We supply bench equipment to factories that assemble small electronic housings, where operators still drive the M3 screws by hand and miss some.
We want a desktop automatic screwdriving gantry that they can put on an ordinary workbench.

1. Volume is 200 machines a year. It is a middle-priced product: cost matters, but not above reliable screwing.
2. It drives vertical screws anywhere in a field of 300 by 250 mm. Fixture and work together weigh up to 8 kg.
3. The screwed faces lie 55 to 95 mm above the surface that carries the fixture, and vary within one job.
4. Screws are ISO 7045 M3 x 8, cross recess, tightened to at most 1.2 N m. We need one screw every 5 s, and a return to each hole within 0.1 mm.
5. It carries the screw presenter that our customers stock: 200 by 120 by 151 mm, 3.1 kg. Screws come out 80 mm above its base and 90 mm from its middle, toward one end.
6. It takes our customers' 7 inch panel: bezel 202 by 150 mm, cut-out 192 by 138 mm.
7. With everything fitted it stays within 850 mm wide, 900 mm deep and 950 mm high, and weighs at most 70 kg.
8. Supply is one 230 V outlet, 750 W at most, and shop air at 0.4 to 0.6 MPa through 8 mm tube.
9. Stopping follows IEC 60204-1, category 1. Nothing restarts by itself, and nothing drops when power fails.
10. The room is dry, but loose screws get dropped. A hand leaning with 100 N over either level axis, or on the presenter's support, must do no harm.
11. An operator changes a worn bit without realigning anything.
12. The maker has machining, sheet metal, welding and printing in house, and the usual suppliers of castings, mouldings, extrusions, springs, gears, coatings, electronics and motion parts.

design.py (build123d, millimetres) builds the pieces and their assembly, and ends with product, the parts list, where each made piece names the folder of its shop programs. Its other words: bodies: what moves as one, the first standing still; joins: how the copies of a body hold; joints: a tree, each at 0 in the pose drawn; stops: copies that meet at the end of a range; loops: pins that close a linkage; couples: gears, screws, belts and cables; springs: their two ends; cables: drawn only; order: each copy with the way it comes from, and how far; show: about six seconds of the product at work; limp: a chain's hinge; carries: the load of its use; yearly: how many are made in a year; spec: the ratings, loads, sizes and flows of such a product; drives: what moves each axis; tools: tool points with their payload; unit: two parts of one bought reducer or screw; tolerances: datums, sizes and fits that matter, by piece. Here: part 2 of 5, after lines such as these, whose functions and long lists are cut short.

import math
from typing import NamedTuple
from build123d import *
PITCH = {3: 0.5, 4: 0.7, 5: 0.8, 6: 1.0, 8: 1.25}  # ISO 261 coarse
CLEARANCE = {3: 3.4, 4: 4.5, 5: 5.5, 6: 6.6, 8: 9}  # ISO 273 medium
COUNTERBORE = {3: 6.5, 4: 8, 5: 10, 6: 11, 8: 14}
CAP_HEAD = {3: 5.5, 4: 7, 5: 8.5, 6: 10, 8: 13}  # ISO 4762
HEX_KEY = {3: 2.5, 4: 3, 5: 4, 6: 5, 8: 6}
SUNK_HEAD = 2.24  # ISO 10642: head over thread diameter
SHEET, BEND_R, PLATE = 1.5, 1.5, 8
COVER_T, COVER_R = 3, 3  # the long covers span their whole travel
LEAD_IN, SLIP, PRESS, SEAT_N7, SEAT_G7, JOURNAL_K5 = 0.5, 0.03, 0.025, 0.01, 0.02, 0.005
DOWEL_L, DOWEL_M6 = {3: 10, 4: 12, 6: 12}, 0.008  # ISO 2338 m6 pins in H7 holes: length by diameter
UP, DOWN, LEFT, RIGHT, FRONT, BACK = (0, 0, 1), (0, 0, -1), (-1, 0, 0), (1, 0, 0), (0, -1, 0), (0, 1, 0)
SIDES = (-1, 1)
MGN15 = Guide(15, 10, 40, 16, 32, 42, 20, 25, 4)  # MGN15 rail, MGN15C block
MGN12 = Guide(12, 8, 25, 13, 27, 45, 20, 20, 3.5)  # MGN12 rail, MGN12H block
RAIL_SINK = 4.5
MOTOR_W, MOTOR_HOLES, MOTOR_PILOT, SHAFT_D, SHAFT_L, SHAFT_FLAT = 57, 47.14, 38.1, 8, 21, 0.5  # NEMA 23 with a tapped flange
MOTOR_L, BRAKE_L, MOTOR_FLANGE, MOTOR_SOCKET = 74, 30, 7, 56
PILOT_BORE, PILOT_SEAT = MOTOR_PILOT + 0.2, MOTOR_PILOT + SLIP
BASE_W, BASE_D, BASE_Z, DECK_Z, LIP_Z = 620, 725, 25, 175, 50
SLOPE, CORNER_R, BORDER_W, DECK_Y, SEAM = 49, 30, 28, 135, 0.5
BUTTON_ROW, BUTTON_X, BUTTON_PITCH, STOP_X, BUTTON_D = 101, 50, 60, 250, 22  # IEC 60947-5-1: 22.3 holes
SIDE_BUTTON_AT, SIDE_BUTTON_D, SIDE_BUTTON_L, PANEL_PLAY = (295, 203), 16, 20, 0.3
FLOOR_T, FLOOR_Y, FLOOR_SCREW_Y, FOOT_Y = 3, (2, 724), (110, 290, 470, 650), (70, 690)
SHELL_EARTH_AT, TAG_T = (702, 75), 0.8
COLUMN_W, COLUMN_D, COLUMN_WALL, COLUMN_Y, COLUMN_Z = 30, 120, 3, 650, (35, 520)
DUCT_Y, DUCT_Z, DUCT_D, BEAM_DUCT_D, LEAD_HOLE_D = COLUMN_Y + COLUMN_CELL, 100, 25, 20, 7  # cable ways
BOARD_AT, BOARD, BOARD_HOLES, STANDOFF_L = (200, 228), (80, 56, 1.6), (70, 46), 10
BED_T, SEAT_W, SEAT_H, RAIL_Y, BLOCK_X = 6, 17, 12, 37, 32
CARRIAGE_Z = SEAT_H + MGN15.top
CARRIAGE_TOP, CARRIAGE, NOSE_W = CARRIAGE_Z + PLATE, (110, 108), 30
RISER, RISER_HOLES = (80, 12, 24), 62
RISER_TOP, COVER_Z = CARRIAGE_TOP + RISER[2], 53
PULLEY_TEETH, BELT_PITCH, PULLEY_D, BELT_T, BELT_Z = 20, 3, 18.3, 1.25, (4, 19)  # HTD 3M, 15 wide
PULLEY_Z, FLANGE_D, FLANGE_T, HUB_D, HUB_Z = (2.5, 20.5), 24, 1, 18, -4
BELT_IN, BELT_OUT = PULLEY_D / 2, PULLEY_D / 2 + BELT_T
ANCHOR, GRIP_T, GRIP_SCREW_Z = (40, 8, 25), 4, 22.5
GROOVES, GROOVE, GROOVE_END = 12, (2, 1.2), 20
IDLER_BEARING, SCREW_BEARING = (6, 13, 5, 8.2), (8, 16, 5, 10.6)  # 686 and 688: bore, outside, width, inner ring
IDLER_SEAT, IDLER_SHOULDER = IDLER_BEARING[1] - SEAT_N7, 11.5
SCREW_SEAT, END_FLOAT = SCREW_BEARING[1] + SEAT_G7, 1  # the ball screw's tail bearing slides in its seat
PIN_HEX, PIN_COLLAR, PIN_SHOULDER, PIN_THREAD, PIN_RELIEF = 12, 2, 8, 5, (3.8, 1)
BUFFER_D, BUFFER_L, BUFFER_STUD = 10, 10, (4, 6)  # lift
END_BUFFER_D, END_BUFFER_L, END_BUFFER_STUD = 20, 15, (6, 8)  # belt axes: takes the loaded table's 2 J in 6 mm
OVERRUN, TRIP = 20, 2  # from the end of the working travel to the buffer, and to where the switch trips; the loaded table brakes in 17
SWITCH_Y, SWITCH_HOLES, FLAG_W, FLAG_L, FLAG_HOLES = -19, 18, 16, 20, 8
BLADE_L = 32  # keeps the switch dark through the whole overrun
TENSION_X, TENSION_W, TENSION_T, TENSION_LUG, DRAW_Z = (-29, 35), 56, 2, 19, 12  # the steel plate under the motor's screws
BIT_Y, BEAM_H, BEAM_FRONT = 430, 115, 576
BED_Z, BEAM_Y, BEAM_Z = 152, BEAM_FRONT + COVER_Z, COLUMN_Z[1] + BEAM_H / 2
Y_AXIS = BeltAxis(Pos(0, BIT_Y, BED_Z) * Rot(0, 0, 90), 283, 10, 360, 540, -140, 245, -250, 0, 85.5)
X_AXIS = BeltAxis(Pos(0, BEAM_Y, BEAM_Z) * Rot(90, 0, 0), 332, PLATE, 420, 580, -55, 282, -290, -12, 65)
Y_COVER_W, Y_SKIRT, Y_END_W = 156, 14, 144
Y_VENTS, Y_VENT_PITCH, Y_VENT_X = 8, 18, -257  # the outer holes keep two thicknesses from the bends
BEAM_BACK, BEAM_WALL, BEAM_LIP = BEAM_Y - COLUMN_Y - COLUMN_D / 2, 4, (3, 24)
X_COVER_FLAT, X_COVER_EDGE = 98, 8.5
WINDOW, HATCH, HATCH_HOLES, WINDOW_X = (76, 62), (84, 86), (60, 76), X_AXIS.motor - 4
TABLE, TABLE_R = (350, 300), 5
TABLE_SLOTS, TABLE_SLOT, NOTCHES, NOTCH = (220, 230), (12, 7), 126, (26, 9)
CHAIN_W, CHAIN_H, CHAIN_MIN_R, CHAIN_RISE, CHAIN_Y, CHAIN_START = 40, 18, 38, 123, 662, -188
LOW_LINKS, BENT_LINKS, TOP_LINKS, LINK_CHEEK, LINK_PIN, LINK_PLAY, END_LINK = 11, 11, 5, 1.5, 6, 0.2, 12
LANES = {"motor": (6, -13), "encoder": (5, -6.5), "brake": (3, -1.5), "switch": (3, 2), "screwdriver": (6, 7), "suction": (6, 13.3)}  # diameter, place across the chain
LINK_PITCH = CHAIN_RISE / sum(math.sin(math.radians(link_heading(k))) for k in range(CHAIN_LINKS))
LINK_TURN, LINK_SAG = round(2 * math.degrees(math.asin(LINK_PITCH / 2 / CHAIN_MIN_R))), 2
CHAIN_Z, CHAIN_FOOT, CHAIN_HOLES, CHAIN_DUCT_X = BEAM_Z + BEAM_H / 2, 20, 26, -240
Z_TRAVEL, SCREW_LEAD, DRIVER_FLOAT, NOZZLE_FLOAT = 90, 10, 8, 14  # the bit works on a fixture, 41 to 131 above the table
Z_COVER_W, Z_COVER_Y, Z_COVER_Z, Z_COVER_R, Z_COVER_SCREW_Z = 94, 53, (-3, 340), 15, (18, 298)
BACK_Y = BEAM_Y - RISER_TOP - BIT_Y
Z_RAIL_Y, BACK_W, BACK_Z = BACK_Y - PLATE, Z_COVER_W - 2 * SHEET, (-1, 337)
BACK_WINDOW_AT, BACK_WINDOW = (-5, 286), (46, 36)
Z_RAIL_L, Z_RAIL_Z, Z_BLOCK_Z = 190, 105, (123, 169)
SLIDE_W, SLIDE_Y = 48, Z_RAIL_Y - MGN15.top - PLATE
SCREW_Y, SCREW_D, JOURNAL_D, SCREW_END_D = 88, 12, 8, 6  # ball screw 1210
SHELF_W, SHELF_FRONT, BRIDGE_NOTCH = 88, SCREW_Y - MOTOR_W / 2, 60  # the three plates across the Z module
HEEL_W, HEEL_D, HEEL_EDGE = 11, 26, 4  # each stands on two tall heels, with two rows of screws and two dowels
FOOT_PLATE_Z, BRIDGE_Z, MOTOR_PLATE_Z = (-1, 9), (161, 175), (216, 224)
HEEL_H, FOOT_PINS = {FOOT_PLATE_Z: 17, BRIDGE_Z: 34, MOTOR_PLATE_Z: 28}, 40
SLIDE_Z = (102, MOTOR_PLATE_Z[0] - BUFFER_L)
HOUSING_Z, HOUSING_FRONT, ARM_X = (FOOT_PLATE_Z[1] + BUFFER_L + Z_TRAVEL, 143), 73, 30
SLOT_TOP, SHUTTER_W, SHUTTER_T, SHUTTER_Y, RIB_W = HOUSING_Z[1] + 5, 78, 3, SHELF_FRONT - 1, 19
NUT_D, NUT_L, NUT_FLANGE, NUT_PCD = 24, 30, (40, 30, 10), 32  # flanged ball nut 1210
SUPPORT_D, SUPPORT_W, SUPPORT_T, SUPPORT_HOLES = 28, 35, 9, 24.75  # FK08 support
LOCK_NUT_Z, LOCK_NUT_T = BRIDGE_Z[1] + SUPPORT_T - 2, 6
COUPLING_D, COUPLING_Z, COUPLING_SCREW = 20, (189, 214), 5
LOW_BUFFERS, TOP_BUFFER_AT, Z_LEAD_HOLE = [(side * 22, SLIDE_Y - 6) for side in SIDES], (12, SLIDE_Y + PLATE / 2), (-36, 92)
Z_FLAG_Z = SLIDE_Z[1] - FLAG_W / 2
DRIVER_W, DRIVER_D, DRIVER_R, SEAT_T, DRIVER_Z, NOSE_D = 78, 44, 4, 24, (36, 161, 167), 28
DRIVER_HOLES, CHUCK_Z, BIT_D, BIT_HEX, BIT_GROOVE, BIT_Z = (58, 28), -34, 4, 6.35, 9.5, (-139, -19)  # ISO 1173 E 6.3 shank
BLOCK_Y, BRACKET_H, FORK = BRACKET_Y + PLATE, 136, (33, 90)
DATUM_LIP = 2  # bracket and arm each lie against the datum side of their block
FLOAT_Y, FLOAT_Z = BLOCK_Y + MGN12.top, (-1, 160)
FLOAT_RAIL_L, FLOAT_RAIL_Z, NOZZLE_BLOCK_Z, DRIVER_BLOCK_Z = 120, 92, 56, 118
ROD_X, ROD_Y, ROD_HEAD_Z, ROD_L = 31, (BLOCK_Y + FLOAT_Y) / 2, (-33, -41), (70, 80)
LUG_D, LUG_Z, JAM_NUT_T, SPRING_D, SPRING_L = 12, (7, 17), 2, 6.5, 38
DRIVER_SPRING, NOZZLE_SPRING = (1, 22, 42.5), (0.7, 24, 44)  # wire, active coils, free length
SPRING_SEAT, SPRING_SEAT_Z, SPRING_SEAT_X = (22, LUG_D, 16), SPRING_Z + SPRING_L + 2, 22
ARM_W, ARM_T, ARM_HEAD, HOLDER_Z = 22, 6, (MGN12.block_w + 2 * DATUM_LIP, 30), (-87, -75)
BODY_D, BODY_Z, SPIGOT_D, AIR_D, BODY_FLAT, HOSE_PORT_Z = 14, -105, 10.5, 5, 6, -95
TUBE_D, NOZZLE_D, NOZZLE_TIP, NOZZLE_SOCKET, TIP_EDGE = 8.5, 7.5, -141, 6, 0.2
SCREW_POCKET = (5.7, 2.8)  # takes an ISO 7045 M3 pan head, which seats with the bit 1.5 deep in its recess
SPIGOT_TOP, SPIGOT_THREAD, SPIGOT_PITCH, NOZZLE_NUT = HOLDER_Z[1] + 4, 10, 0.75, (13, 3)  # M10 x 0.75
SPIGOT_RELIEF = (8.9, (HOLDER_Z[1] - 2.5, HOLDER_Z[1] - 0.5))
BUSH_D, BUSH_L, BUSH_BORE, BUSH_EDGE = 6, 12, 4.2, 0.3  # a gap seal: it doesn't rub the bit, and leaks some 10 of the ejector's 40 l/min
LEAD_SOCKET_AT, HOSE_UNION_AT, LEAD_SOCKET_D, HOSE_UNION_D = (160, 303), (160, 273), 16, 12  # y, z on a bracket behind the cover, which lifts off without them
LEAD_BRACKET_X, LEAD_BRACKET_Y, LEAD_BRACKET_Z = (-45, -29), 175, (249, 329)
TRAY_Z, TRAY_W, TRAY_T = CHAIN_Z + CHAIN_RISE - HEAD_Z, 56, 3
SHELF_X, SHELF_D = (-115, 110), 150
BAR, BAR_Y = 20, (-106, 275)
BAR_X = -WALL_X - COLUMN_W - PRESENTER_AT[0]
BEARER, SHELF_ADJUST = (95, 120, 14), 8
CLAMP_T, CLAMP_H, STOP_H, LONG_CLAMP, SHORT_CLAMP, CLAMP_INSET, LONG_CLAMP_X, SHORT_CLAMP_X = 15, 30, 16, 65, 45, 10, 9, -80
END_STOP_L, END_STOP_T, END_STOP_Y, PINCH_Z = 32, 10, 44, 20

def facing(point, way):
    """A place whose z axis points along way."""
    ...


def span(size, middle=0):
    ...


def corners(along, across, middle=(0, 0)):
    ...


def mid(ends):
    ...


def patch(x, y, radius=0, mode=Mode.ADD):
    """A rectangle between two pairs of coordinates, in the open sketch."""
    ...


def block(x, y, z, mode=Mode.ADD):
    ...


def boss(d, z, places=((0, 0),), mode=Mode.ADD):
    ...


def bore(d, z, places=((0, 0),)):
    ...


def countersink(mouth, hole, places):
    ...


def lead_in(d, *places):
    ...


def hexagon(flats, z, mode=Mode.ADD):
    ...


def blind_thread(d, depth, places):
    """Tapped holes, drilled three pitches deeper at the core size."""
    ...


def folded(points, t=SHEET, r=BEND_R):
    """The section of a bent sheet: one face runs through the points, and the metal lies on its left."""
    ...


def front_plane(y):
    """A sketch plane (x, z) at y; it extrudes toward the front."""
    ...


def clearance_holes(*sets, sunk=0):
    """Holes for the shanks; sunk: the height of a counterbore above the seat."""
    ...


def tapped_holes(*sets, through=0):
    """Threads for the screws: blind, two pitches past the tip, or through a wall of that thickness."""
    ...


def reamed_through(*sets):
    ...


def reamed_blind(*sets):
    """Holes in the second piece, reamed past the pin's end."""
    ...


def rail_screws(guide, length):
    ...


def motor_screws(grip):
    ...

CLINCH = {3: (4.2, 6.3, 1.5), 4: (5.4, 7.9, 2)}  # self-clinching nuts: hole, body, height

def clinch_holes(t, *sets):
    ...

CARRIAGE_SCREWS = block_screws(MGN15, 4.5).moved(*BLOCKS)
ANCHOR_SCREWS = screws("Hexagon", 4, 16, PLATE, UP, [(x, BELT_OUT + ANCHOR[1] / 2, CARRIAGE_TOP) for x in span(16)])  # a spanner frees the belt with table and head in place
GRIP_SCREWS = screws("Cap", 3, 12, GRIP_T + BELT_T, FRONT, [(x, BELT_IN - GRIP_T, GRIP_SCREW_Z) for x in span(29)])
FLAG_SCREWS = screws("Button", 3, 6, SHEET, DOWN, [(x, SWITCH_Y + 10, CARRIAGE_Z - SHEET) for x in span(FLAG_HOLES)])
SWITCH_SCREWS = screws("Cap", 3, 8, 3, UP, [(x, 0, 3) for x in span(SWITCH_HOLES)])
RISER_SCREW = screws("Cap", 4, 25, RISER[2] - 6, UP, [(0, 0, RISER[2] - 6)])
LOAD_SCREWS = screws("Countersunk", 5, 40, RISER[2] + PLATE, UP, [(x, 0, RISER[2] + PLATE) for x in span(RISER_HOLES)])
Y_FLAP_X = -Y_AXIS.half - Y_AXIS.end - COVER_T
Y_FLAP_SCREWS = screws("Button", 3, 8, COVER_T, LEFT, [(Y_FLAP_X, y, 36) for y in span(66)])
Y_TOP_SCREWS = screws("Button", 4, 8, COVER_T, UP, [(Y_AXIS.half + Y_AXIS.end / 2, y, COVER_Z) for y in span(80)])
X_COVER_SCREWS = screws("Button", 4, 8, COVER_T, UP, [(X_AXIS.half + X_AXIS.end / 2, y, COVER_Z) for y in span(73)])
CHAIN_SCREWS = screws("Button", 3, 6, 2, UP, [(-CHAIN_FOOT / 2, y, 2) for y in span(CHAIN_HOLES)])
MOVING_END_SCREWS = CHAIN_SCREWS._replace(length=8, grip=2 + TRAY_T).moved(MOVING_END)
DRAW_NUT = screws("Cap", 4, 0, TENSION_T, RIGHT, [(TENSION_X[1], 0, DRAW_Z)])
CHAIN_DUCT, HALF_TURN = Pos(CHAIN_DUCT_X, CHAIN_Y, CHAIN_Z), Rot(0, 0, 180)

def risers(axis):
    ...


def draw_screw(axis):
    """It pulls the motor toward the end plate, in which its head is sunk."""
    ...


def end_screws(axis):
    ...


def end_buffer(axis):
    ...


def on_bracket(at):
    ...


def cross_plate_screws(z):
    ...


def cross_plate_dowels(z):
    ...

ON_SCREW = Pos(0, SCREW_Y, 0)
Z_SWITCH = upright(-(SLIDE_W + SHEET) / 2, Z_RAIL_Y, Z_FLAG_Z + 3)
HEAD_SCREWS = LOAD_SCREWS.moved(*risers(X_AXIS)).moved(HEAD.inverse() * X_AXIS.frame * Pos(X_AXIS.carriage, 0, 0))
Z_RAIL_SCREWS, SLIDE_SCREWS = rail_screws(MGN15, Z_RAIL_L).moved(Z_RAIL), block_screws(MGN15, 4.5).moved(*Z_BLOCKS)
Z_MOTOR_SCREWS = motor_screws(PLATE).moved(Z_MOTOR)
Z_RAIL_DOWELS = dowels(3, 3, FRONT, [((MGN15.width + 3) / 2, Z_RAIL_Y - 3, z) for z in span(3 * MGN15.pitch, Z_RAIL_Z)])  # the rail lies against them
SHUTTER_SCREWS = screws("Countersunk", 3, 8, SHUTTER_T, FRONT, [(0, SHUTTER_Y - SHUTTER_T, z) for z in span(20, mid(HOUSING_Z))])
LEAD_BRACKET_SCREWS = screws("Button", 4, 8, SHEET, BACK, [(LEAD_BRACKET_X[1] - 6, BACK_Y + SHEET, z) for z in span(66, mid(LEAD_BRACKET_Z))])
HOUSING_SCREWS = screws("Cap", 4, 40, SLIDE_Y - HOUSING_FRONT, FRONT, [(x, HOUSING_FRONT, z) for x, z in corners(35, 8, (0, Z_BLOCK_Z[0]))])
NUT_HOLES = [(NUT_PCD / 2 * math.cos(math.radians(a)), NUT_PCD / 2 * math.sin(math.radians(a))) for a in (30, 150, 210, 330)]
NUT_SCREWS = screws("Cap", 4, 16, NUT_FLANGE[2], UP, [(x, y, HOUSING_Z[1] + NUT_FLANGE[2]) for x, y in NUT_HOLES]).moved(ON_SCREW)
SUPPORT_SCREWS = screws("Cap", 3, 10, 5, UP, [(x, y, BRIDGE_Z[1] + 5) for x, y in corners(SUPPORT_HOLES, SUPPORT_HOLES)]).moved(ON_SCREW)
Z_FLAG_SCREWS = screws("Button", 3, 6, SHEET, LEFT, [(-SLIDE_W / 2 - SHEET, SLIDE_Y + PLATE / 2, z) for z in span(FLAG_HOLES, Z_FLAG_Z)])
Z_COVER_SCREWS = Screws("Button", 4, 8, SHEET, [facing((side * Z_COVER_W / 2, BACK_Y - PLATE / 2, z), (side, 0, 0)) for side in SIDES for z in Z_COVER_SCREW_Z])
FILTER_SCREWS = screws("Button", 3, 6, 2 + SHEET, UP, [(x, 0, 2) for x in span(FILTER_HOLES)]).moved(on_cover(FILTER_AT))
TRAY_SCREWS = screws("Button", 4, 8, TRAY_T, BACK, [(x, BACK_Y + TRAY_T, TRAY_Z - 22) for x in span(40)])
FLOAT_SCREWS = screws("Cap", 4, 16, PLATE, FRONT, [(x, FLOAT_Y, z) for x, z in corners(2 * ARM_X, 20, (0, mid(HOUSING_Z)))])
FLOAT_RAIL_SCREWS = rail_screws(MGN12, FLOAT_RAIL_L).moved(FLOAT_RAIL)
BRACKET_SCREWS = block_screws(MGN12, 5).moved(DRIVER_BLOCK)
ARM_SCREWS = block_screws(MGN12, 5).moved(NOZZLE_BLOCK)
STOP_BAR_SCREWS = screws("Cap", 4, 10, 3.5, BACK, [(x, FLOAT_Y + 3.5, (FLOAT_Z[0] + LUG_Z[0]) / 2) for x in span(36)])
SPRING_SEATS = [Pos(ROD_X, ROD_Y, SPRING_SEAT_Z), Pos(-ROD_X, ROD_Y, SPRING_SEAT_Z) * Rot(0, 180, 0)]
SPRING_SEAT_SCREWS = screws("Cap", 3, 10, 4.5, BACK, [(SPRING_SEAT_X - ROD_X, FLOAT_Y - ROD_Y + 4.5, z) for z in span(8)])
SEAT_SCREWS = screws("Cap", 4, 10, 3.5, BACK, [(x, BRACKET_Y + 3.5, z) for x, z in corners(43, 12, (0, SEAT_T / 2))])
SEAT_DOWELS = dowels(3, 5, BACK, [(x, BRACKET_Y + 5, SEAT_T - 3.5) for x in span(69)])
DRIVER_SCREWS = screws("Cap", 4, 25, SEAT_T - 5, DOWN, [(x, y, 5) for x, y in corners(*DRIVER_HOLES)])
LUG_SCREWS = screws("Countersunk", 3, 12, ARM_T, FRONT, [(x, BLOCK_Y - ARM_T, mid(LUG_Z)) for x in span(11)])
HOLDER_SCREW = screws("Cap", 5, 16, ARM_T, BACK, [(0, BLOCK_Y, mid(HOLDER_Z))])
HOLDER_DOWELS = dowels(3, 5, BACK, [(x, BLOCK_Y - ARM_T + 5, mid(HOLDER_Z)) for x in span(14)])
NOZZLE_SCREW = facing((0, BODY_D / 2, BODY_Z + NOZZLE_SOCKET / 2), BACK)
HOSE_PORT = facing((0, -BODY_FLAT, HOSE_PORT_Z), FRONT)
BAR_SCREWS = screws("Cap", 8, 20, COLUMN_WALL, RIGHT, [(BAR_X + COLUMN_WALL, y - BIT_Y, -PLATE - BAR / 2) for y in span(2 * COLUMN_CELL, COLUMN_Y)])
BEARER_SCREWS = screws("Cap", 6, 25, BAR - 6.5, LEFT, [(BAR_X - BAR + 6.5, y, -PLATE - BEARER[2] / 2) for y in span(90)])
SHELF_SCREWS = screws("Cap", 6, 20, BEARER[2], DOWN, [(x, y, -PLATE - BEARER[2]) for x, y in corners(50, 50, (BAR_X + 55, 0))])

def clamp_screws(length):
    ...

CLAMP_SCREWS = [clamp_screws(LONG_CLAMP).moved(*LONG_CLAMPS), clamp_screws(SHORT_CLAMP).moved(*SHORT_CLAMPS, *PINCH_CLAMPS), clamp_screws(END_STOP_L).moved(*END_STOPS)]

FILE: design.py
def y_end_plate(top):
    with BuildSketch(Plane.YZ.offset(Y_AXIS.half)) as face:
        patch(span(Y_END_W), (-BED_T - 1.5, top))
    extrude(face.sketch, Y_AXIS.end)
    clearance_holes(end_screws(Y_AXIS))
    bore(END_BUFFER_STUD[0], (-Y_AXIS.end, 0), [end_buffer(Y_AXIS)])


def make_y_front_plate():
    with BuildPart() as plate:
        y_end_plate(COVER_Z - 7.5)
        tapped_holes(Y_FLAP_SCREWS.moved(HALF_TURN), through=Y_AXIS.end)
    return plate.part


def make_y_rear_plate():
    with BuildPart() as plate:
        y_end_plate(COVER_Z - COVER_T)
        tapped_holes(Y_TOP_SCREWS)
        clearance_holes(draw_screw(Y_AXIS), sunk=Y_AXIS.end)
    return plate.part


def make_x_end_plate():
    with BuildPart() as plate:
        with BuildSketch(Plane.YZ.offset(X_AXIS.half)) as face:
            patch(span(BEAM_H), (BEAM_BACK, COVER_Z - COVER_T))
            chamfer(face.vertices().group_by(Axis.Y)[-1], X_COVER_EDGE + 3)
        extrude(amount=X_AXIS.end)
        clearance_holes(end_screws(X_AXIS), draw_screw(X_AXIS), sunk=X_AXIS.end)
        tapped_holes(X_COVER_SCREWS)
        bore(END_BUFFER_STUD[0], (-X_AXIS.end, 0), [end_buffer(X_AXIS)])
    return plate.part


def make_y_cover():
    half, low, start = Y_COVER_W / 2, COVER_Z - Y_SKIRT, Y_FLAP_X + 8
    with BuildPart() as cover:
        extrude(Plane.YZ.offset(start) * folded([(half, low), (half, COVER_Z), (-half, COVER_Z), (-half, low)], COVER_T, COVER_R), Y_AXIS.half + Y_AXIS.end - start)
        extrude(Plane.XZ * folded([(start, COVER_Z), (Y_FLAP_X, COVER_Z), (Y_FLAP_X, DECK_Z + SEAM - BED_Z)], COVER_T, COVER_R), half - COVER_T - COVER_R, both=True)
        clearance_holes(Y_FLAP_SCREWS, Y_TOP_SCREWS)
        with Locations((Y_VENT_X, 0, COVER_Z)), GridLocations(0, Y_VENT_PITCH, 1, Y_VENTS):
            Hole(1.25, COVER_T)
    return cover.part


def make_x_cover():
    flat, edge, low = X_COVER_FLAT / 2, X_COVER_FLAT / 2 + X_COVER_EDGE, COVER_Z - X_COVER_EDGE
    with BuildPart() as cover:
        extrude(Plane.YZ * folded([(edge, low), (flat, COVER_Z), (-flat, COVER_Z), (-edge, low)], COVER_T, COVER_R), X_AXIS.half + X_AXIS.end, both=True)
        clearance_holes(X_COVER_SCREWS.moved(Pos(), HALF_TURN))
    return cover.part


def make_motor_hatch():
    with BuildPart() as hatch:
        with BuildSketch():
            RectangleRounded(*HATCH, 4)
            with GridLocations(9, 0, 7, 1):
                SlotOverall(50, 4, rotation=90, mode=Mode.SUBTRACT)
            with Locations(*corners(*HATCH_HOLES)):
                Circle(CLEARANCE[3] / 2, mode=Mode.SUBTRACT)
        extrude(amount=-SHEET)
    return hatch.part


def carriage(axis):
    """A plate on four blocks, with noses that meet the buffers and wings that reach out under the cover."""
    nose = axis.half - END_BUFFER_L - OVERRUN - axis.travel / 2
    with BuildPart() as plate:
        with BuildSketch(Plane.XY.offset(CARRIAGE_Z)) as plan:
            patch((min(-CARRIAGE[0] / 2, axis.riser_x - CARRIAGE[0] / 2), CARRIAGE[0] / 2), span(CARRIAGE[1]))
            Rectangle(2 * nose, NOSE_W)
            patch(span(RISER[0], axis.riser_x), span(2 * axis.riser_y + RISER[1]))
            fillet(plan.vertices(), 5.5)
        extrude(amount=PLATE)
        clearance_holes(CARRIAGE_SCREWS, sunk=PLATE)
        clearance_holes(ANCHOR_SCREWS)
        tapped_holes(FLAG_SCREWS, RISER_SCREW.moved(*risers(axis)), LOAD_SCREWS.moved(*risers(axis)), through=PLATE)
    return plate.part


def make_y_saddle():
    return carriage(Y_AXIS)


def make_x_saddle():
    return carriage(X_AXIS)


def make_riser():
    with BuildPart() as riser:
        Box(*RISER, align=(Align.CENTER, Align.CENTER, Align.MIN))
        clearance_holes(RISER_SCREW, LOAD_SCREWS, sunk=PLATE)
    return riser.part


def make_belt_anchor():
    with BuildPart() as anchor:
        block(span(ANCHOR[0]), (BELT_OUT, BELT_OUT + ANCHOR[1]), (CARRIAGE_Z - ANCHOR[2], CARRIAGE_Z))
        tapped_holes(ANCHOR_SCREWS)
        tapped_holes(GRIP_SCREWS, through=ANCHOR[1])
    return anchor.part


def make_belt_clamp():
    """Its grooves take the belt's teeth; it rocks on its heel and squeezes the belt against the anchor."""
    low, top = CARRIAGE_Z - ANCHOR[2], CARRIAGE_Z - 0.5
    with BuildPart() as clamp:
        block(span(ANCHOR[0]), (BELT_IN - GRIP_T, BELT_IN), (low, top))
        block(span(ANCHOR[0]), (BELT_IN, BELT_OUT), (top - 2, top))
        with BuildSketch(front_plane(BELT_IN)), Locations((0, low)), GridLocations(BELT_PITCH, 0, GROOVES, 1):
            SlotOverall(2 * (GROOVE_END - low), GROOVE[0], rotation=90)
        extrude(amount=GROOVE[1], mode=Mode.SUBTRACT)
        clearance_holes(GRIP_SCREWS)
    return clamp.part


def make_home_flag():
    blade = SWITCH_Y - SHEET / 2
    with BuildPart() as flag:
        extrude(Plane.YZ * folded([(blade + FLAG_W, CARRIAGE_Z), (blade, CARRIAGE_Z), (blade, CARRIAGE_Z - FLAG_L)]), BLADE_L / 2, both=True)
        clearance_holes(FLAG_SCREWS)
    return flag.part


def make_tension_plate():
    """Spreads the motor screws' load over the bed's slots; the draw screw pulls at its lug."""
    with BuildPart() as plate:
        extrude(Plane.XZ * folded([(TENSION_X[0], 0), (TENSION_X[1], 0), (TENSION_X[1], TENSION_LUG)], TENSION_T, COVER_R), TENSION_W / 2, both=True)
        bore(FLANGE_D + 3, (0, TENSION_T))
        clearance_holes(motor_screws(TENSION_T))
        clinch_holes(TENSION_T, DRAW_NUT)
    return plate.part


def make_idler_pin():
    with BuildPart() as pin:
        boss(PIN_THREAD, (-BED_T, -PIN_RELIEF[1]))
        boss(PIN_RELIEF[0], (-PIN_RELIEF[1], 0))
        hexagon(PIN_HEX, (0, PIN_COLLAR))
        boss(PIN_SHOULDER, (PIN_COLLAR, PULLEY_Z[0]))
        boss(IDLER_BEARING[0], (PULLEY_Z[0], PULLEY_Z[1] - 0.2))
        ends = pin.edges().group_by(Axis.Z)
        chamfer(ends[0] + ends[-1], LEAD_IN)
        blind_thread(3, 6.5, [Pos(0, 0, PULLEY_Z[1] - 0.2)])
    return pin.part


def make_table():
    with BuildPart() as table:
        with BuildSketch():
            RectangleRounded(*TABLE, TABLE_R)
            with Locations(*corners(*TABLE_SLOTS)):
                SlotOverall(*TABLE_SLOT, mode=Mode.SUBTRACT)
            with Locations(*[(TABLE[0] / 2, y) for y in span(NOTCHES)]):
                RectangleRounded(2 * NOTCH[0], NOTCH[1], 3, mode=Mode.SUBTRACT)
        extrude(amount=PLATE)
        clearance_holes(LOAD_SCREWS.moved(*risers(Y_AXIS)).moved(Pos(0, 0, -RISER_TOP) * Rot(0, 0, 90)))
    return table.part


# ================================================================ lift
def make_z_back_plate():
    with BuildPart() as plate:
        with BuildSketch(front_plane(BACK_Y)):
            patch(span(BACK_W), BACK_Z)
            with Locations(BACK_WINDOW_AT):
                RectangleRounded(*BACK_WINDOW, 6, mode=Mode.SUBTRACT)
        extrude(amount=PLATE)
        clearance_holes(HEAD_SCREWS, *map(cross_plate_screws, HEEL_H))
        reamed_through(Z_RAIL_DOWELS, *map(cross_plate_dowels, HEEL_H))
        tapped_holes(Z_RAIL_SCREWS, SWITCH_SCREWS.moved(Z_SWITCH), TRAY_SCREWS, LEAD_BRACKET_SCREWS, through=PLATE)
        tapped_holes(Z_COVER_SCREWS)
    return plate.part


def cross_plate(z):
    """The blank of a plate that stands out from the back plate, with its heels, threads and dowel holes."""
    with BuildSketch(Plane.XY.offset(z[0])) as plan:
        patch(span(SHELF_W), (SHELF_FRONT, Z_RAIL_Y))
        fillet(plan.vertices().group_by(Axis.Y)[0], 3)
    extrude(plan.sketch, z[1] - z[0])
    for side in SIDES:
        block((side * (SHELF_W / 2 - HEEL_W), side * SHELF_W / 2), (Z_RAIL_Y - HEEL_D, Z_RAIL_Y), (z[1], z[0] + HEEL_H[z]))
    tapped_holes(cross_plate_screws(z))
    reamed_blind(cross_plate_dowels(z))


def make_z_foot_plate():
    top, seat, width = FOOT_PLATE_Z[1], SCREW_SEAT, SCREW_BEARING[2]
    with BuildPart() as plate:
        cross_plate(FOOT_PLATE_Z)
        bore(seat, (top - width - END_FLOAT, top), [ON_SCREW])
        bore(SCREW_BEARING[1] - 2, FOOT_PLATE_Z, [ON_SCREW])
        lead_in(seat, ON_SCREW * Pos(0, 0, top))
        bore(4, FOOT_PLATE_Z, LOW_BUFFERS)
    return plate.part


def make_z_bearing_bridge():
    with BuildPart() as bridge:
        cross_plate(BRIDGE_Z)
        with BuildSketch(Plane.XY.offset(BRIDGE_Z[0])):  # the slide passes behind it
            patch(span(BRIDGE_NOTCH), (SLIDE_Y - 1.5, BACK_Y), 6.5)
        extrude(amount=BRIDGE_Z[1] - BRIDGE_Z[0], mode=Mode.SUBTRACT)
        bore(SUPPORT_D, BRIDGE_Z, [ON_SCREW])
        lead_in(SUPPORT_D, ON_SCREW * Pos(0, 0, BRIDGE_Z[1]))
        tapped_holes(SUPPORT_SCREWS)
    return bridge.part


def make_z_motor_plate():
    with BuildPart() as plate:
        cross_plate(MOTOR_PLATE_Z)
        bore(PILOT_SEAT, MOTOR_PLATE_Z, [ON_SCREW])
        lead_in(PILOT_SEAT, ON_SCREW * Pos(0, 0, MOTOR_PLATE_Z[1]))
        clearance_holes(Z_MOTOR_SCREWS)
        bore(4, MOTOR_PLATE_Z, [TOP_BUFFER_AT])
        bore(LEAD_HOLE_D, MOTOR_PLATE_Z, [Z_LEAD_HOLE])
    return plate.part


def make_z_slide():
    with BuildPart() as slide:
        with BuildSketch(front_plane(SLIDE_Y + PLATE)):
            patch(span(SLIDE_W), SLIDE_Z)
        extrude(amount=PLATE)
        clearance_holes(SLIDE_SCREWS, sunk=PLATE)
        tapped_holes(HOUSING_SCREWS, through=PLATE)
        tapped_holes(Z_FLAG_SCREWS)
    return slide.part


def make_nut_housing():
    """Holds the ball nut; its two arms reach through the cover's slots to the float plate."""
    with BuildPart() as housing:
        with BuildSketch(Plane.XY.offset(HOUSING_Z[0])):
            patch(span(2 * ARM_X + PLATE), (FLOAT_Y + PLATE, SLIDE_Y))
            patch(span(2 * ARM_X - PLATE), (0, SHUTTER_Y), mode=Mode.SUBTRACT)
            for side in SIDES:  # the rib between these pockets carries the shutter
                patch((side * RIB_W / 2, side * (ARM_X - PLATE / 2)), (0, HOUSING_FRONT), 4.5, Mode.SUBTRACT)
        extrude(amount=HOUSING_Z[1] - HOUSING_Z[0])
        bore(NUT_D + 0.2, HOUSING_Z, [ON_SCREW])
        lead_in(NUT_D + 0.2, ON_SCREW * Pos(0, 0, HOUSING_Z[1]))
        clearance_holes(HOUSING_SCREWS)
        tapped_holes(NUT_SCREWS, FLOAT_SCREWS, SHUTTER_SCREWS)
    return housing.part


def make_slot_shutter():
    """Rides 1 behind the cover's front, and keeps fingers and dust out of its slots over the whole stroke."""
    with BuildPart() as shutter:
        with BuildSketch(front_plane(SHUTTER_Y)) as face:
            patch(span(SHUTTER_W), (HOUSING_Z[1] + SEAM, SLOT_TOP + Z_TRAVEL + 3))
            patch(span(RIB_W), (HOUSING_Z[0], SLOT_TOP))
            fillet(face.vertices(), 2)
        extrude(amount=SHUTTER_T)
        clearance_holes(SHUTTER_SCREWS)
    return shutter.part


def make_z_flag():
    with BuildPart() as flag:
        with BuildSketch(Plane.YZ.offset(-SLIDE_W / 2 - SHEET)):
            patch((SLIDE_Y + 0.5, Z_RAIL_Y - 7), span(FLAG_W, Z_FLAG_Z), 1)
        extrude(amount=SHEET)
        clearance_holes(Z_FLAG_SCREWS)
    return flag.part


def make_z_cover():
    half, (low, top) = Z_COVER_W / 2, Z_COVER_Z
    fold = top - Z_COVER_R - 2
    with BuildPart() as cover:
        extrude(Plane.XY.offset(low) * folded([(-half, BACK_Y + 1), (-half, Z_COVER_Y), (half, Z_COVER_Y), (half, BACK_Y + 1)]), fold - low)
        extrude(Plane.YZ * folded([(BACK_Y + 1, top), (Z_COVER_Y, top), (Z_COVER_Y, fold)], r=Z_COVER_R - SHEET), half - SHEET - BEND_R, both=True)
        with BuildSketch(Plane.YZ.offset(-half), Plane.YZ.offset(half - SHEET)) as cheek:
            patch((Z_COVER_Y + 4, BACK_Y + 1), (fold, top))
            fillet(cheek.vertices().sort_by_distance((Z_COVER_Y, top))[0], Z_COVER_R - 4)
        extrude(amount=SHEET)
        with BuildSketch(front_plane(Z_COVER_Y + SHEET)):  # slots for the nut housing's arms, open below so that the cover lifts off
            for side in SIDES:
                patch(span(PLATE + 3, side * ARM_X), (low - 5, SLOT_TOP), 2)
        extrude(amount=SHEET, mode=Mode.SUBTRACT)
        clearance_holes(Z_COVER_SCREWS)
        clinch_holes(SHEET, FILTER_SCREWS)
    return cover.part


def make_lead_bracket():
    (left, right), (low, top) = LEAD_BRACKET_X, LEAD_BRACKET_Z
    with BuildPart() as bracket:
        extrude(Plane.XY.offset(low) * folded([(left, LEAD_BRACKET_Y), (left, BACK_Y), (right, BACK_Y)]), top - low)
        clearance_holes(LEAD_BRACKET_SCREWS)
        for d, at in ((LEAD_SOCKET_D, LEAD_SOCKET_AT), (HOSE_UNION_D, HOSE_UNION_AT)):
            bore(d + PANEL_PLAY, (-SHEET, 0), [on_bracket(at)])
    return bracket.part


def make_chain_bracket():
    with BuildPart() as bracket:
        extrude(Plane.YZ * folded([(CHAIN_Y - BIT_Y + CHAIN_W / 2 + 2, TRAY_Z), (BACK_Y, TRAY_Z), (BACK_Y, TRAY_Z - 30)], TRAY_T, 2 * TRAY_T), TRAY_W / 2, both=True)
        clearance_holes(TRAY_SCREWS)
        clinch_holes(TRAY_T, MOVING_END_SCREWS)
    return bracket.part


# ================================================================ floats and nozzle
def make_float_plate():
    with BuildPart() as plate:
        with BuildSketch(front_plane(FLOAT_Y + PLATE)):
            patch(span(DRIVER_W), (FLOAT_Z[0] - 2, FLOAT_Z[1]), 3)
        extrude(amount=PLATE)
        clearance_holes(FLOAT_SCREWS)
        clearance_holes(STOP_BAR_SCREWS, SPRING_SEAT_SCREWS.moved(*SPRING_SEATS), sunk=PLATE)
        tapped_holes(FLOAT_RAIL_SCREWS, through=PLATE)
    return plate.part


def make_stop_bar():
    """Both floats rest on it, and the nuts on their rods meet it from below."""
    with BuildPart() as bar:
        block(span(DRIVER_W), (FLOAT_Y - LUG_D, FLOAT_Y), (FLOAT_Z[0], LUG_Z[0]))
        bore(CLEARANCE[5], (FLOAT_Z[0], LUG_Z[0]), [(side * ROD_X, ROD_Y) for side in SIDES])
        tapped_holes(STOP_BAR_SCREWS, through=LUG_D)
    return bar.part


def make_spring_seat():
    outer = DRIVER_W / 2 - ROD_X
    with BuildPart() as seat:
        block((outer - SPRING_SEAT[0], outer), (FLOAT_Y - ROD_Y - LUG_D, FLOAT_Y - ROD_Y), span(SPRING_SEAT[2]))
        bore(8, span(SPRING_SEAT[2]))  # M8 preload screw
        tapped_holes(SPRING_SEAT_SCREWS)
    return seat.part


def datum_lip(z):
    block((MGN12.block_w / 2, MGN12.block_w / 2 + DATUM_LIP), (BLOCK_Y, BLOCK_Y + DATUM_LIP), span(ARM_HEAD[1], z))


def make_driver_bracket():
    with BuildPart() as bracket:
        with BuildSketch(front_plane(BLOCK_Y)):
            patch(span(DRIVER_W), (0, BRACKET_H), 2)
            patch(span(FORK[0]), span(2 * FORK[1]), 6, Mode.SUBTRACT)
        extrude(amount=PLATE)
        with BuildSketch(front_plane(BLOCK_Y + LUG_D)):  # lug for the guide rod and spring
            patch((ROD_X - 5, DRIVER_W / 2), LUG_Z)
        extrude(amount=LUG_D)
        bore(4, LUG_Z, [(ROD_X, ROD_Y)])
        datum_lip(DRIVER_BLOCK_Z)
        clearance_holes(BRACKET_SCREWS, SEAT_SCREWS, sunk=PLATE)
        reamed_through(SEAT_DOWELS)
    return bracket.part


def make_driver_seat():
    with BuildPart() as seat:
        with BuildSketch() as plan:
            Rectangle(DRIVER_W, DRIVER_D)
            fillet(plan.vertices().group_by(Axis.Y)[0], DRIVER_R)
            Circle(NOSE_D / 2, mode=Mode.SUBTRACT)
        extrude(amount=SEAT_T)
        lead_in(NOSE_D, Pos(0, 0, SEAT_T))
        clearance_holes(DRIVER_SCREWS, sunk=PLATE)
        tapped_holes(SEAT_SCREWS)
        reamed_blind(SEAT_DOWELS)
    return seat.part


def make_nozzle_arm():
    with BuildPart() as arm:
        with BuildSketch(front_plane(BLOCK_Y)) as face:
            patch(span(ARM_W), (HOLDER_Z[0], NOZZLE_BLOCK_Z))
            patch(span(ARM_HEAD[0]), span(ARM_HEAD[1], NOZZLE_BLOCK_Z))
            fillet(face.vertices().group_by(Axis.Y)[1].sort_by(Axis.X)[1:3], 2.8)
        extrude(amount=ARM_T)
        datum_lip(NOZZLE_BLOCK_Z)
        clearance_holes(ARM_SCREWS, sunk=ARM_T)
        clearance_holes(LUG_SCREWS, HOLDER_SCREW)
        reamed_through(HOLDER_DOWELS)
    return arm.part


def make_nozzle_lug():
    with BuildPart() as lug:
        block((-DRIVER_W / 2, ARM_W / 2), (BLOCK_Y, BLOCK_Y + LUG_D), LUG_Z)
        block((-DRIVER_W / 2, -ARM_W / 2), (BLOCK_Y, BLOCK_Y + 1), LUG_Z, Mode.SUBTRACT)  # clears the driver's bracket
        bore(4, LUG_Z, [(-ROD_X, ROD_Y)])
        tapped_holes(LUG_SCREWS)
    return lug.part

def make_nozzle_holder():
    with BuildPart() as holder:
        with BuildSketch(Plane.XY.offset(HOLDER_Z[0])):
            Circle(ARM_W / 2)
            patch(span(ARM_W), (0, BLOCK_Y - ARM_T))
            Circle(SPIGOT_D / 2, mode=Mode.SUBTRACT)
        extrude(amount=HOLDER_Z[1] - HOLDER_Z[0])
        lead_in(SPIGOT_D, facing((0, 0, HOLDER_Z[0]), DOWN))
        tapped_holes(HOLDER_SCREW)
        reamed_blind(HOLDER_DOWELS)
    return holder.part


def make_suction_body():
    """With its nut undone it slides down off the bit, which then drops out through the holder."""
    top, (neck, relief) = SPIGOT_TOP, SPIGOT_RELIEF
    with BuildPart() as body:
        boss(BODY_D, (BODY_Z, HOLDER_Z[0]))
        boss(SPIGOT_D - SLIP, (HOLDER_Z[0], relief[0]))
        chamfer(body.edges().sort_by(Axis.Z)[-1], TIP_EDGE)
        boss(neck, relief)
        boss(SPIGOT_THREAD, (relief[1], top))
        ends = body.edges().group_by(Axis.Z)
        chamfer(ends[0] + ends[-1], LEAD_IN)
        bore(AIR_D, (BODY_Z, top))
        bore(NOZZLE_D, (BODY_Z, BODY_Z + NOZZLE_SOCKET))
        bore(BUSH_D, (top - BUSH_L, top))
        block(span(BODY_D), (-BODY_D, -BODY_FLAT), (BODY_Z, HOLDER_Z[0]), Mode.SUBTRACT)
        bore(5, (-BODY_FLAT + 1, 0), [HOSE_PORT])  # M5 air port
        bore(3, (-BODY_D / 2, 0), [NOZZLE_SCREW])
    return body.part


def make_bit_bush():
    """Pressed into the suction body; a drift through the air bore drives a worn one out."""
    with BuildPart() as bush:
        boss(BUSH_D + PRESS, (-BUSH_L, 0))
        chamfer(bush.edges().sort_by(Axis.Z)[0], BUSH_EDGE)
        bore(BUSH_BORE, (-BUSH_L, 0))
        countersink(BUSH_BORE + 2 * BUSH_EDGE, BUSH_BORE, [Pos()])
    return bush.part


def make_nozzle():
    free = BODY_Z - NOZZLE_TIP
    with BuildPart() as nozzle:
        boss(TUBE_D, (0, free))
        boss(NOZZLE_D - SLIP, (free, free + NOZZLE_SOCKET - 0.5))
        chamfer(nozzle.edges().sort_by(Axis.Z)[0], TIP_EDGE)
        chamfer(nozzle.edges().sort_by(Axis.Z)[-1], LEAD_IN)
        bore(AIR_D, (0, free + NOZZLE_SOCKET))
        bore(SCREW_POCKET[0], (0, SCREW_POCKET[1]))
        lead_in(SCREW_POCKET[0], facing((0, 0, 0), DOWN))
    return nozzle.part


def coil_spring(wire):  # the room that the coils take up
    with BuildPart() as spring:
        boss(SPRING_D, (0, SPRING_L))
        bore(SPRING_D - 2 * wire, (0, SPRING_L))
    return spring.part


def make_driver_spring():
    return coil_spring(DRIVER_SPRING[0])


def make_nozzle_spring():
    return coil_spring(NOZZLE_SPRING[0])


# ================================================================ presenter's stand
def make_shelf_arm():
    with BuildPart() as arm:
        block((BAR_X - BAR, BAR_X), BAR_Y, (-PLATE - BAR, -PLATE))
        tapped_holes(BAR_SCREWS, through=BAR)
        clearance_holes(BEARER_SCREWS, sunk=BAR)
    return arm.part


def make_shelf_bearer():
    with BuildPart() as bearer:
        with BuildSketch(Plane.XY.offset(-PLATE - BEARER[2])):
            patch((BAR_X, BAR_X + BEARER[0]), span(BEARER[1]))
            with Locations(*[(seat.position.X, seat.position.Y) for seat in SHELF_SCREWS.seats]):  # set the pick-up point under the bit
                SlotCenterToCenter(SHELF_ADJUST, CLEARANCE[6], rotation=90, mode=Mode.SUBTRACT)
        extrude(amount=BEARER[2])
        tapped_holes(BEARER_SCREWS)
    return bearer.part


def make_shelf():
    with BuildPart() as shelf:
        with BuildSketch():
            patch(SHELF_X, span(SHELF_D), 2)
        extrude(amount=-PLATE)
        tapped_holes(SHELF_SCREWS, through=PLATE)
        clearance_holes(*CLAMP_SCREWS)
    return shelf.part


def edge_clamp(length, height, thickness=CLAMP_T, pinch=False):
    with BuildPart() as clamp:
        block(span(length), span(thickness), (0, height))
        bore(4 - PITCH[4], (0, height), [(x, 0) for x in span(length - 2 * CLAMP_INSET)])
        tapped_holes(clamp_screws(length))
        if pinch:
            bore(6, span(CLAMP_T), [facing((0, 0, PINCH_Z), BACK)])
    return clamp.part


def make_long_fence():
    return edge_clamp(LONG_CLAMP, CLAMP_H)


def make_short_fence():
    return edge_clamp(SHORT_CLAMP, CLAMP_H)


def make_pinch_block():
    return edge_clamp(SHORT_CLAMP, CLAMP_H, pinch=True)


def make_end_fence():
    return edge_clamp(END_STOP_L, STOP_H, END_STOP_T)


def make_output_board():
    with BuildPart() as board:
        with BuildSketch():
            Rectangle(*BOARD[:2])
            with Locations(*corners(*BOARD_HOLES)):
                Circle(1.6, mode=Mode.SUBTRACT)
        extrude(amount=BOARD[2])
    return board.part


# ================================================================ bought: fasteners
def make_screw(kind, d, length):
    with BuildPart() as screw:
        boss(d, (-length, 0))
        chamfer(screw.edges().sort_by(Axis.Z)[0], min(0.12 * d, 0.6))
        if kind == "Cap":
            boss(CAP_HEAD[d], (0, d))
            hexagon(HEX_KEY[d], (0.45 * d, d), Mode.SUBTRACT)
        elif kind == "Hexagon":
            hexagon(1.75 * d, (0, 0.7 * d))
        elif kind == "Button":
            with BuildSketch(Plane.XZ):
                with BuildLine():
                    Polyline((0.4 * d, 0.55 * d), (0, 0.55 * d), (0, 0), (0.95 * d, 0), (0.95 * d, 0.08 * d))
                    RadiusArc((0.4 * d, 0.55 * d), (0.95 * d, 0.08 * d), 1.1 * d)
                make_face()
            revolve()
            hexagon(0.6 * d, (0.2 * d, d), Mode.SUBTRACT)
        else:
            if kind == "Countersunk":
                Cone(d / 2, SUNK_HEAD * d / 2, (SUNK_HEAD - 1) * d / 2, align=(Align.CENTER, Align.CENTER, Align.MAX))
            hexagon(0.5 * d, (-0.4 * d, 0), Mode.SUBTRACT)
    return screw.part


def make_dowel(d):
    with BuildPart() as pin:
        boss(d + DOWEL_M6, (0, DOWEL_L[d]))
        chamfer(pin.edges().filter_by(GeomType.CIRCLE), d / 10)
    return pin.part


def ring(inside, outside, z):
    with BuildPart() as part:
        boss(outside, z)
        bore(inside, z)
    return part.part


def nut(d, flats, height):
    with BuildPart() as part:
        hexagon(flats, (0, height))
        bore(d, (0, height))
    return part.part


def make_clinch_nut(d):
    hole, body, height = CLINCH[d]
    with BuildPart() as part:
        boss(body, (0, height))
        boss(hole, (-0.9, 0))
        bore(d, (-1, height))
    return part.part


def make_lock_nut():
    with BuildPart() as part:
        hexagon(7, (0, 3.2))
        boss(6.6, (0, 5))
        bore(4, (0, 5))
    return part.part


def make_jam_nut():
    return nut(4, 7, JAM_NUT_T)


def make_nozzle_rod():
    return make_screw("Cap", 4, ROD_L[0])


def make_driver_rod():
    return make_screw("Cap", 4, ROD_L[1])


def make_earth_stud():
    with BuildPart() as stud:
        boss(4, (0, 12))
    return stud.part


def make_earth_tag():
    with BuildPart() as tag:
        boss(9, (0, TAG_T))
        block((-18, 0), span(5), (0, TAG_T))
        block((-18, -9), span(5), (0, 5))
        bore(4.3, (0, TAG_T))
    return tag.part


def make_washer():
    return ring(3.2, 7, (0, 0.5))


def make_standoff():
    return ring(3, CLINCH[3][0], (0, STANDOFF_L))


def make_ring_nut():
    return nut(BUTTON_D, 25, 3)


def make_panel_nut():
    return nut(16, 19, 3)


def make_union_nut():
    return nut(12, 14, 3)


def make_foot():
    height = BASE_Z - FLOOR_T
    with BuildPart() as foot:
        Cone(12.5, 15, height, align=(Align.CENTER, Align.CENTER, Align.MIN))
        boss(8, (height, height + 12))
    return foot.part


def rubber_buffer(d, length, stud):
    with BuildPart() as buffer:
        boss(d, (0, length))
        boss(stud[0], (-stud[1], 0))
    return buffer.part


def make_buffer():
    return rubber_buffer(BUFFER_D, BUFFER_L, BUFFER_STUD)


def make_end_buffer():
    return rubber_buffer(END_BUFFER_D, END_BUFFER_L, END_BUFFER_STUD)


def hole_plug(wall):
    """A cap with four barbed legs."""
    hole = COUNTERBORE[8]
    with BuildPart() as plug:
        boss(hole - 0.1, (-wall, 0))
        with Locations((0, 0, -wall)):
            Cone(hole / 2 - 0.4, hole / 2 + 0.35, 2.5, align=(Align.CENTER, Align.CENTER, Align.MAX))
            with PolarLocations(hole / 2, 4):
                Box(4, 5, 2 * wall, mode=Mode.SUBTRACT)
        bore(hole - 1.5, (-2 * wall, 0))
        boss(hole + 2, (0, 0.8))
    return plug.part


def make_column_plug():
    return hole_plug(COLUMN_WALL)


def make_beam_plug():
    return hole_plug(BEAM_WALL)


def grommet(hole, length):
    """A flanged rubber sleeve, a little larger than its hole."""
    with BuildPart() as sleeve:
        boss(hole + 0.2, (-length, 0))
        boss(hole + 3, (0, 1))
        bore(hole - 1.6, (-length, 1))
    return sleeve.part


def make_lead_grommet():
    return grommet(LEAD_HOLE_D, PLATE)


def make_beam_grommet():
    return grommet(BEAM_DUCT_D, BEAM_WALL)


def make_chain_grommet():
    return grommet(DUCT_D, BEAM_WALL)


def make_column_grommet():
    return grommet(DUCT_D, PLATE + SHEET + COLUMN_WALL)


def make_cable_gland():
    with BuildPart() as gland:
        boss(16.8, (5.5, 22))
        fillet(gland.edges().sort_by(Axis.Z)[-1], 3)
        boss(12, (-8, 5.5))
        hexagon(15, (0, 3.5))
        bore(5, (-8, 22))
    return gland.part


# ================================================================ bought: guides and drives
def profile_rail(guide, length):
    with BuildPart() as rail:
        with BuildSketch(Plane.YZ):
            patch(span(guide.width), (0, guide.height))
            for side in SIDES:
                patch(span(2, side * guide.width / 2), span(2.4, guide.height - 2.8), mode=Mode.SUBTRACT)
        extrude(amount=length / 2, both=True)
        clearance_holes(rail_screws(guide, length), sunk=RAIL_SINK)
    return rail.part


def rail_block(guide):
    play = 0.06
    with BuildPart() as runner:
        with BuildSketch(Plane.YZ):
            patch(span(guide.block_w), (guide.top / 4, guide.top))
            patch(span(guide.width + play), (0, guide.height + play / 2), mode=Mode.SUBTRACT)
            for side in SIDES:
                patch(span(2 - play, side * guide.width / 2), span(2.4 - play, guide.height - 2.8))
        extrude(amount=guide.block_l / 2, both=True)
        bore(3, (guide.top - guide.thread - 0.5, guide.top), corners(guide.along, guide.across))
    return runner.part


def make_long_rail():
    return profile_rail(MGN15, Y_AXIS.rail)


def make_beam_rail():
    return profile_rail(MGN15, X_AXIS.rail)


def make_z_rail():
    return profile_rail(MGN15, Z_RAIL_L)


def make_float_rail():
    return profile_rail(MGN12, FLOAT_RAIL_L)


def make_rail_block():
    return rail_block(MGN15)


def make_float_block():
    return rail_block(MGN12)


def stepper(length):
    """Stator, end bells and encoder cap; its keyed socket looks along -x."""
    with BuildPart() as motor:
        for z, corner in (((-MOTOR_FLANGE, 0), 3), ((20 - length, -MOTOR_FLANGE), 10), ((-length, 20 - length), 6)):
            with BuildSketch(Plane.XY.offset(z[0])) as section:
                Rectangle(MOTOR_W, MOTOR_W)
                chamfer(section.vertices(), corner)
            extrude(amount=z[1] - z[0])
        boss(MOTOR_PILOT, (0, 1.6))
        block((-MOTOR_W / 2 - 5, 0), span(26), span(12, -MOTOR_SOCKET))
        bore(4, (-MOTOR_FLANGE - 1, 0), corners(MOTOR_HOLES, MOTOR_HOLES))
        bore(SHAFT_D + 0.06, (-50.1, 2))
        bore(30.4, (-42.1, -9.9))
    return motor.part


def make_belt_motor():
    return stepper(MOTOR_L)


def make_z_motor():
    return stepper(MOTOR_L + BRAKE_L)


def make_belt_motor_rotor():
    with BuildPart() as rotor:
        boss(SHAFT_D, (-50, SHAFT_L))
        boss(30, (-42, -10))
        block((SHAFT_D / 2 - SHAFT_FLAT, SHAFT_D), span(SHAFT_D), (2, SHAFT_L), Mode.SUBTRACT)
    return rotor.part


def make_z_motor_rotor():
    return make_belt_motor_rotor()


def toothed_wheel():
    low, top = PULLEY_Z
    with BuildSketch(Plane.XY.offset(low)) as teeth:
        Circle(PULLEY_D / 2)
        with PolarLocations(PULLEY_D / 2 - 0.3, PULLEY_TEETH):
            Circle(0.95, mode=Mode.SUBTRACT)
    extrude(teeth.sketch, top - low)
    boss(FLANGE_D, (low, low + FLANGE_T))
    boss(FLANGE_D, (top - FLANGE_T, top))


def make_pulley():
    low, top = PULLEY_Z
    with BuildPart() as pulley:
        toothed_wheel()
        boss(HUB_D, (HUB_Z, low))
        bore(SHAFT_D, (HUB_Z, top))
        bore(4, (0, HUB_D / 2), [facing((0, 0, (HUB_Z + low) / 2), RIGHT)])
    return pulley.part


def make_idler():
    low, top = PULLEY_Z
    with BuildPart() as idler:
        toothed_wheel()
        bore(IDLER_SHOULDER, PULLEY_Z)
        bore(IDLER_SEAT, (low, low + IDLER_BEARING[2]))
        bore(IDLER_SEAT, (top - IDLER_BEARING[2], top))
        lead_in(IDLER_SEAT, facing((0, 0, top), UP), facing((0, 0, low), DOWN))
    return idler.part


def timing_belt(axis):
    with BuildPart() as belt:
        with BuildSketch(Plane.XY.offset(BELT_Z[0])), Locations(((axis.motor + axis.idler) / 2, 0)):
            SlotCenterToCenter(axis.motor - axis.idler, 2 * BELT_OUT)
            SlotCenterToCenter(axis.motor - axis.idler, 2 * BELT_IN, mode=Mode.SUBTRACT)
        extrude(amount=BELT_Z[1] - BELT_Z[0])
    return belt.part


def make_y_belt():
    return timing_belt(Y_AXIS)


def make_x_belt():
    return timing_belt(X_AXIS)


def bearing_ring(size, inner):
    d, outside, width, race = size
    return ring(d, race, (0, width)) if inner else ring(race + 0.1, outside, (0, width))


def make_idler_bearing_inner():
    return bearing_ring(IDLER_BEARING, True)


def make_idler_bearing_outer():
    return bearing_ring(IDLER_BEARING, False)


def make_idler_spacer():
    return ring(IDLER_BEARING[0] + 0.1, PIN_SHOULDER, (PULLEY_Z[0] + IDLER_BEARING[2], PULLEY_Z[1] - IDLER_BEARING[2]))


def make_screw_bearing_inner():
    return bearing_ring(SCREW_BEARING, True)


def make_screw_bearing_outer():
    return bearing_ring(SCREW_BEARING, False)


def make_ball_screw():
    neck, top = LOCK_NUT_Z + LOCK_NUT_T, COUPLING_Z[0] + 11
    with BuildPart() as screw:
        boss(JOURNAL_D, (FOOT_PLATE_Z[1] - 7, neck))
        boss(JOURNAL_D + JOURNAL_K5, (FOOT_PLATE_Z[1] - SCREW_BEARING[2], FOOT_PLATE_Z[1]))
        boss(10, (FOOT_PLATE_Z[1], BRIDGE_Z[0]))
        boss(SCREW_D, (FOOT_PLATE_Z[1] + 2, BRIDGE_Z[0] - 2))
        boss(SCREW_END_D, (neck, top))
        block(span(SCREW_D), (-SCREW_D, SHAFT_FLAT - SCREW_END_D / 2), (neck + 2, top), Mode.SUBTRACT)
    return screw.part


def make_ball_nut():
    flange, flats, t = NUT_FLANGE
    with BuildPart() as part:
        with BuildSketch():
            Circle(flange / 2)
            Rectangle(flange, flats, mode=Mode.INTERSECT)
        extrude(amount=t)
        boss(NUT_D, (-NUT_L, 0))
        bore(SCREW_D + 0.1, (-NUT_L, t))
        bore(CLEARANCE[4], (0, t), NUT_HOLES)
    return part.part


def make_screw_support():
    with BuildPart() as support:
        boss(SUPPORT_D - 0.02, BRIDGE_Z)
        block(span(SUPPORT_W), span(SUPPORT_W), (BRIDGE_Z[1], BRIDGE_Z[1] + SUPPORT_T))
        bore(12.1, (BRIDGE_Z[0], BRIDGE_Z[1] + SUPPORT_T))
        bore(15.06, (BRIDGE_Z[0] + 2.97, BRIDGE_Z[1] + 3.03))
        clearance_holes(SUPPORT_SCREWS.moved(ON_SCREW.inverse()), sunk=SUPPORT_T)
        bore(20, (LOCK_NUT_Z - 1, BRIDGE_Z[1] + SUPPORT_T))
    return support.part


def make_screw_support_inner():
    with BuildPart() as rings:
        boss(12, (BRIDGE_Z[0], LOCK_NUT_Z))
        boss(15, (BRIDGE_Z[0] + 3, BRIDGE_Z[1] + 3))
        bore(JOURNAL_D, (BRIDGE_Z[0], LOCK_NUT_Z))
    return rings.part


def make_bearing_lock_nut():
    return nut(JOURNAL_D, 14, LOCK_NUT_T)


def coupling_screws():
    """The set screws' tips, on the flats of the screw's end and of the motor's shaft."""
    return [facing((0, SHAFT_FLAT - d / 2, z), FRONT) for d, z in ((SCREW_END_D, COUPLING_Z[0] + COUPLING_SCREW), (SHAFT_D, COUPLING_Z[1] - COUPLING_SCREW))]


def make_coupling():
    with BuildPart() as coupling:
        boss(COUPLING_D, COUPLING_Z)
        bore(SCREW_END_D, COUPLING_Z)
        bore(SHAFT_D, (mid(COUPLING_Z), COUPLING_Z[1]))
        bore(4, (-1, COUPLING_D / 2), coupling_screws())
    return coupling.part


def make_home_switch():
    with BuildPart() as switch:
        block(span(25), span(7), (0, 3))
        block(span(7), span(13.4), (0, 14))
        block(span(7), span(5), (5, 14), Mode.SUBTRACT)
        clearance_holes(SWITCH_SCREWS)
    return switch.part


def chain_cheeks(pin_x, outer):
    """One end of a link: round cheeks with holes outside, or with pins inside, and room for the next link's."""
    edge, axle = CHAIN_W / 2, [facing((pin_x, 0, 0), way) for way in (FRONT, BACK)]
    step = edge - LINK_CHEEK
    if outer:
        bore(CHAIN_H + 2 * LINK_PLAY, (step - LINK_CHEEK - 2 * LINK_PLAY, step), axle)
        boss(CHAIN_H, (step, edge), axle)
        bore(LINK_PIN + LINK_PLAY, (step, edge), axle)
    else:
        bore(CHAIN_H + 2 * LINK_PLAY, (step - LINK_PLAY, edge), axle)
        boss(CHAIN_H, (step - LINK_PLAY - LINK_CHEEK, step - LINK_PLAY), axle)
        boss(LINK_PIN, (step - LINK_PLAY, edge), axle)


def chain_body(length):
    """A closed box, cut back on the side to which the chain bends."""
    half = CHAIN_H / 2
    low, top = (half * math.tan(math.radians(turn / 2)) for turn in (LINK_SAG, LINK_TURN))
    with BuildSketch(Plane.XZ) as side:
        Polygon((low, -half), (length - low, -half), (length - top, half), (top, half), align=None)
    extrude(side.sketch, CHAIN_W / 2, both=True)
    block((0, length), span(CHAIN_W - 4 * LINK_CHEEK - 2 * LINK_PLAY), span(CHAIN_H - 4), Mode.SUBTRACT)


def make_chain_link():
    with BuildPart() as link:
        chain_body(LINK_PITCH)
        chain_cheeks(0, outer=True)
        chain_cheeks(LINK_PITCH, outer=False)
    return link.part


def chain_end(outer):
    with BuildPart() as end:
        chain_body(END_LINK)
        chain_cheeks(END_LINK, outer)
        block((-CHAIN_FOOT, 1), span(CHAIN_W), (-CHAIN_H / 2, 2 - CHAIN_H / 2))
        clearance_holes(CHAIN_SCREWS.moved(Pos(0, 0, -CHAIN_H / 2)))
    return end.part


def make_cable_grip():
    with BuildPart() as grip:
        with BuildSketch(Plane.YZ.offset(1)):
            Rectangle(CHAIN_W - 4 * LINK_CHEEK, CHAIN_H - 4)
            for d, y in LANES.values():
                with Locations((y, 0)):
                    Circle(d / 2 - 0.15, mode=Mode.SUBTRACT)
        extrude(amount=5)
    return grip.part


def make_chain_fixed_end():
    return chain_end(outer=False)


def make_chain_moving_end():
    return chain_end(outer=True)


# ================================================================ bought: screwdriver and air
def driver_case(z):
    with BuildSketch(Plane.XY.offset(z[0])) as section:
        RectangleRounded(DRIVER_W, DRIVER_D - 1, DRIVER_R)
    extrude(section.sketch, z[1] - z[0])


def make_driver_body():
    with BuildPart() as case:
        driver_case(DRIVER_Z[:2])
        bore(36.5, (DRIVER_Z[0], DRIVER_Z[1] - 15))
    return case.part


def make_driver_flange():
    with BuildPart() as flange:
        driver_case((SEAT_T, DRIVER_Z[0]))
        boss(NOSE_D - SLIP, (0, SEAT_T))
        bore(15.06, (0, DRIVER_Z[0]))
        bore(4, (SEAT_T, SEAT_T + 9), corners(*DRIVER_HOLES))
    return flange.part


def make_driver_cap():
    with BuildPart() as cap:
        driver_case(DRIVER_Z[1:])
    return cap.part


def make_driver_socket():
    with BuildPart() as socket:
        hexagon(19, (0, 4))
        boss(20, (4, 14))
        bore(14, (4, 14))
    return socket.part


def make_driver_plug():
    with BuildPart() as plug:
        for d, z in ((14, (5, 14)), (17, (14, 47)), (20, (21, 28))):
            boss(d, z)
        with Locations((0, 0, 47)):
            Cone(7.5, 6, 30, align=(Align.CENTER, Align.CENTER, Align.MIN))
    return plug.part
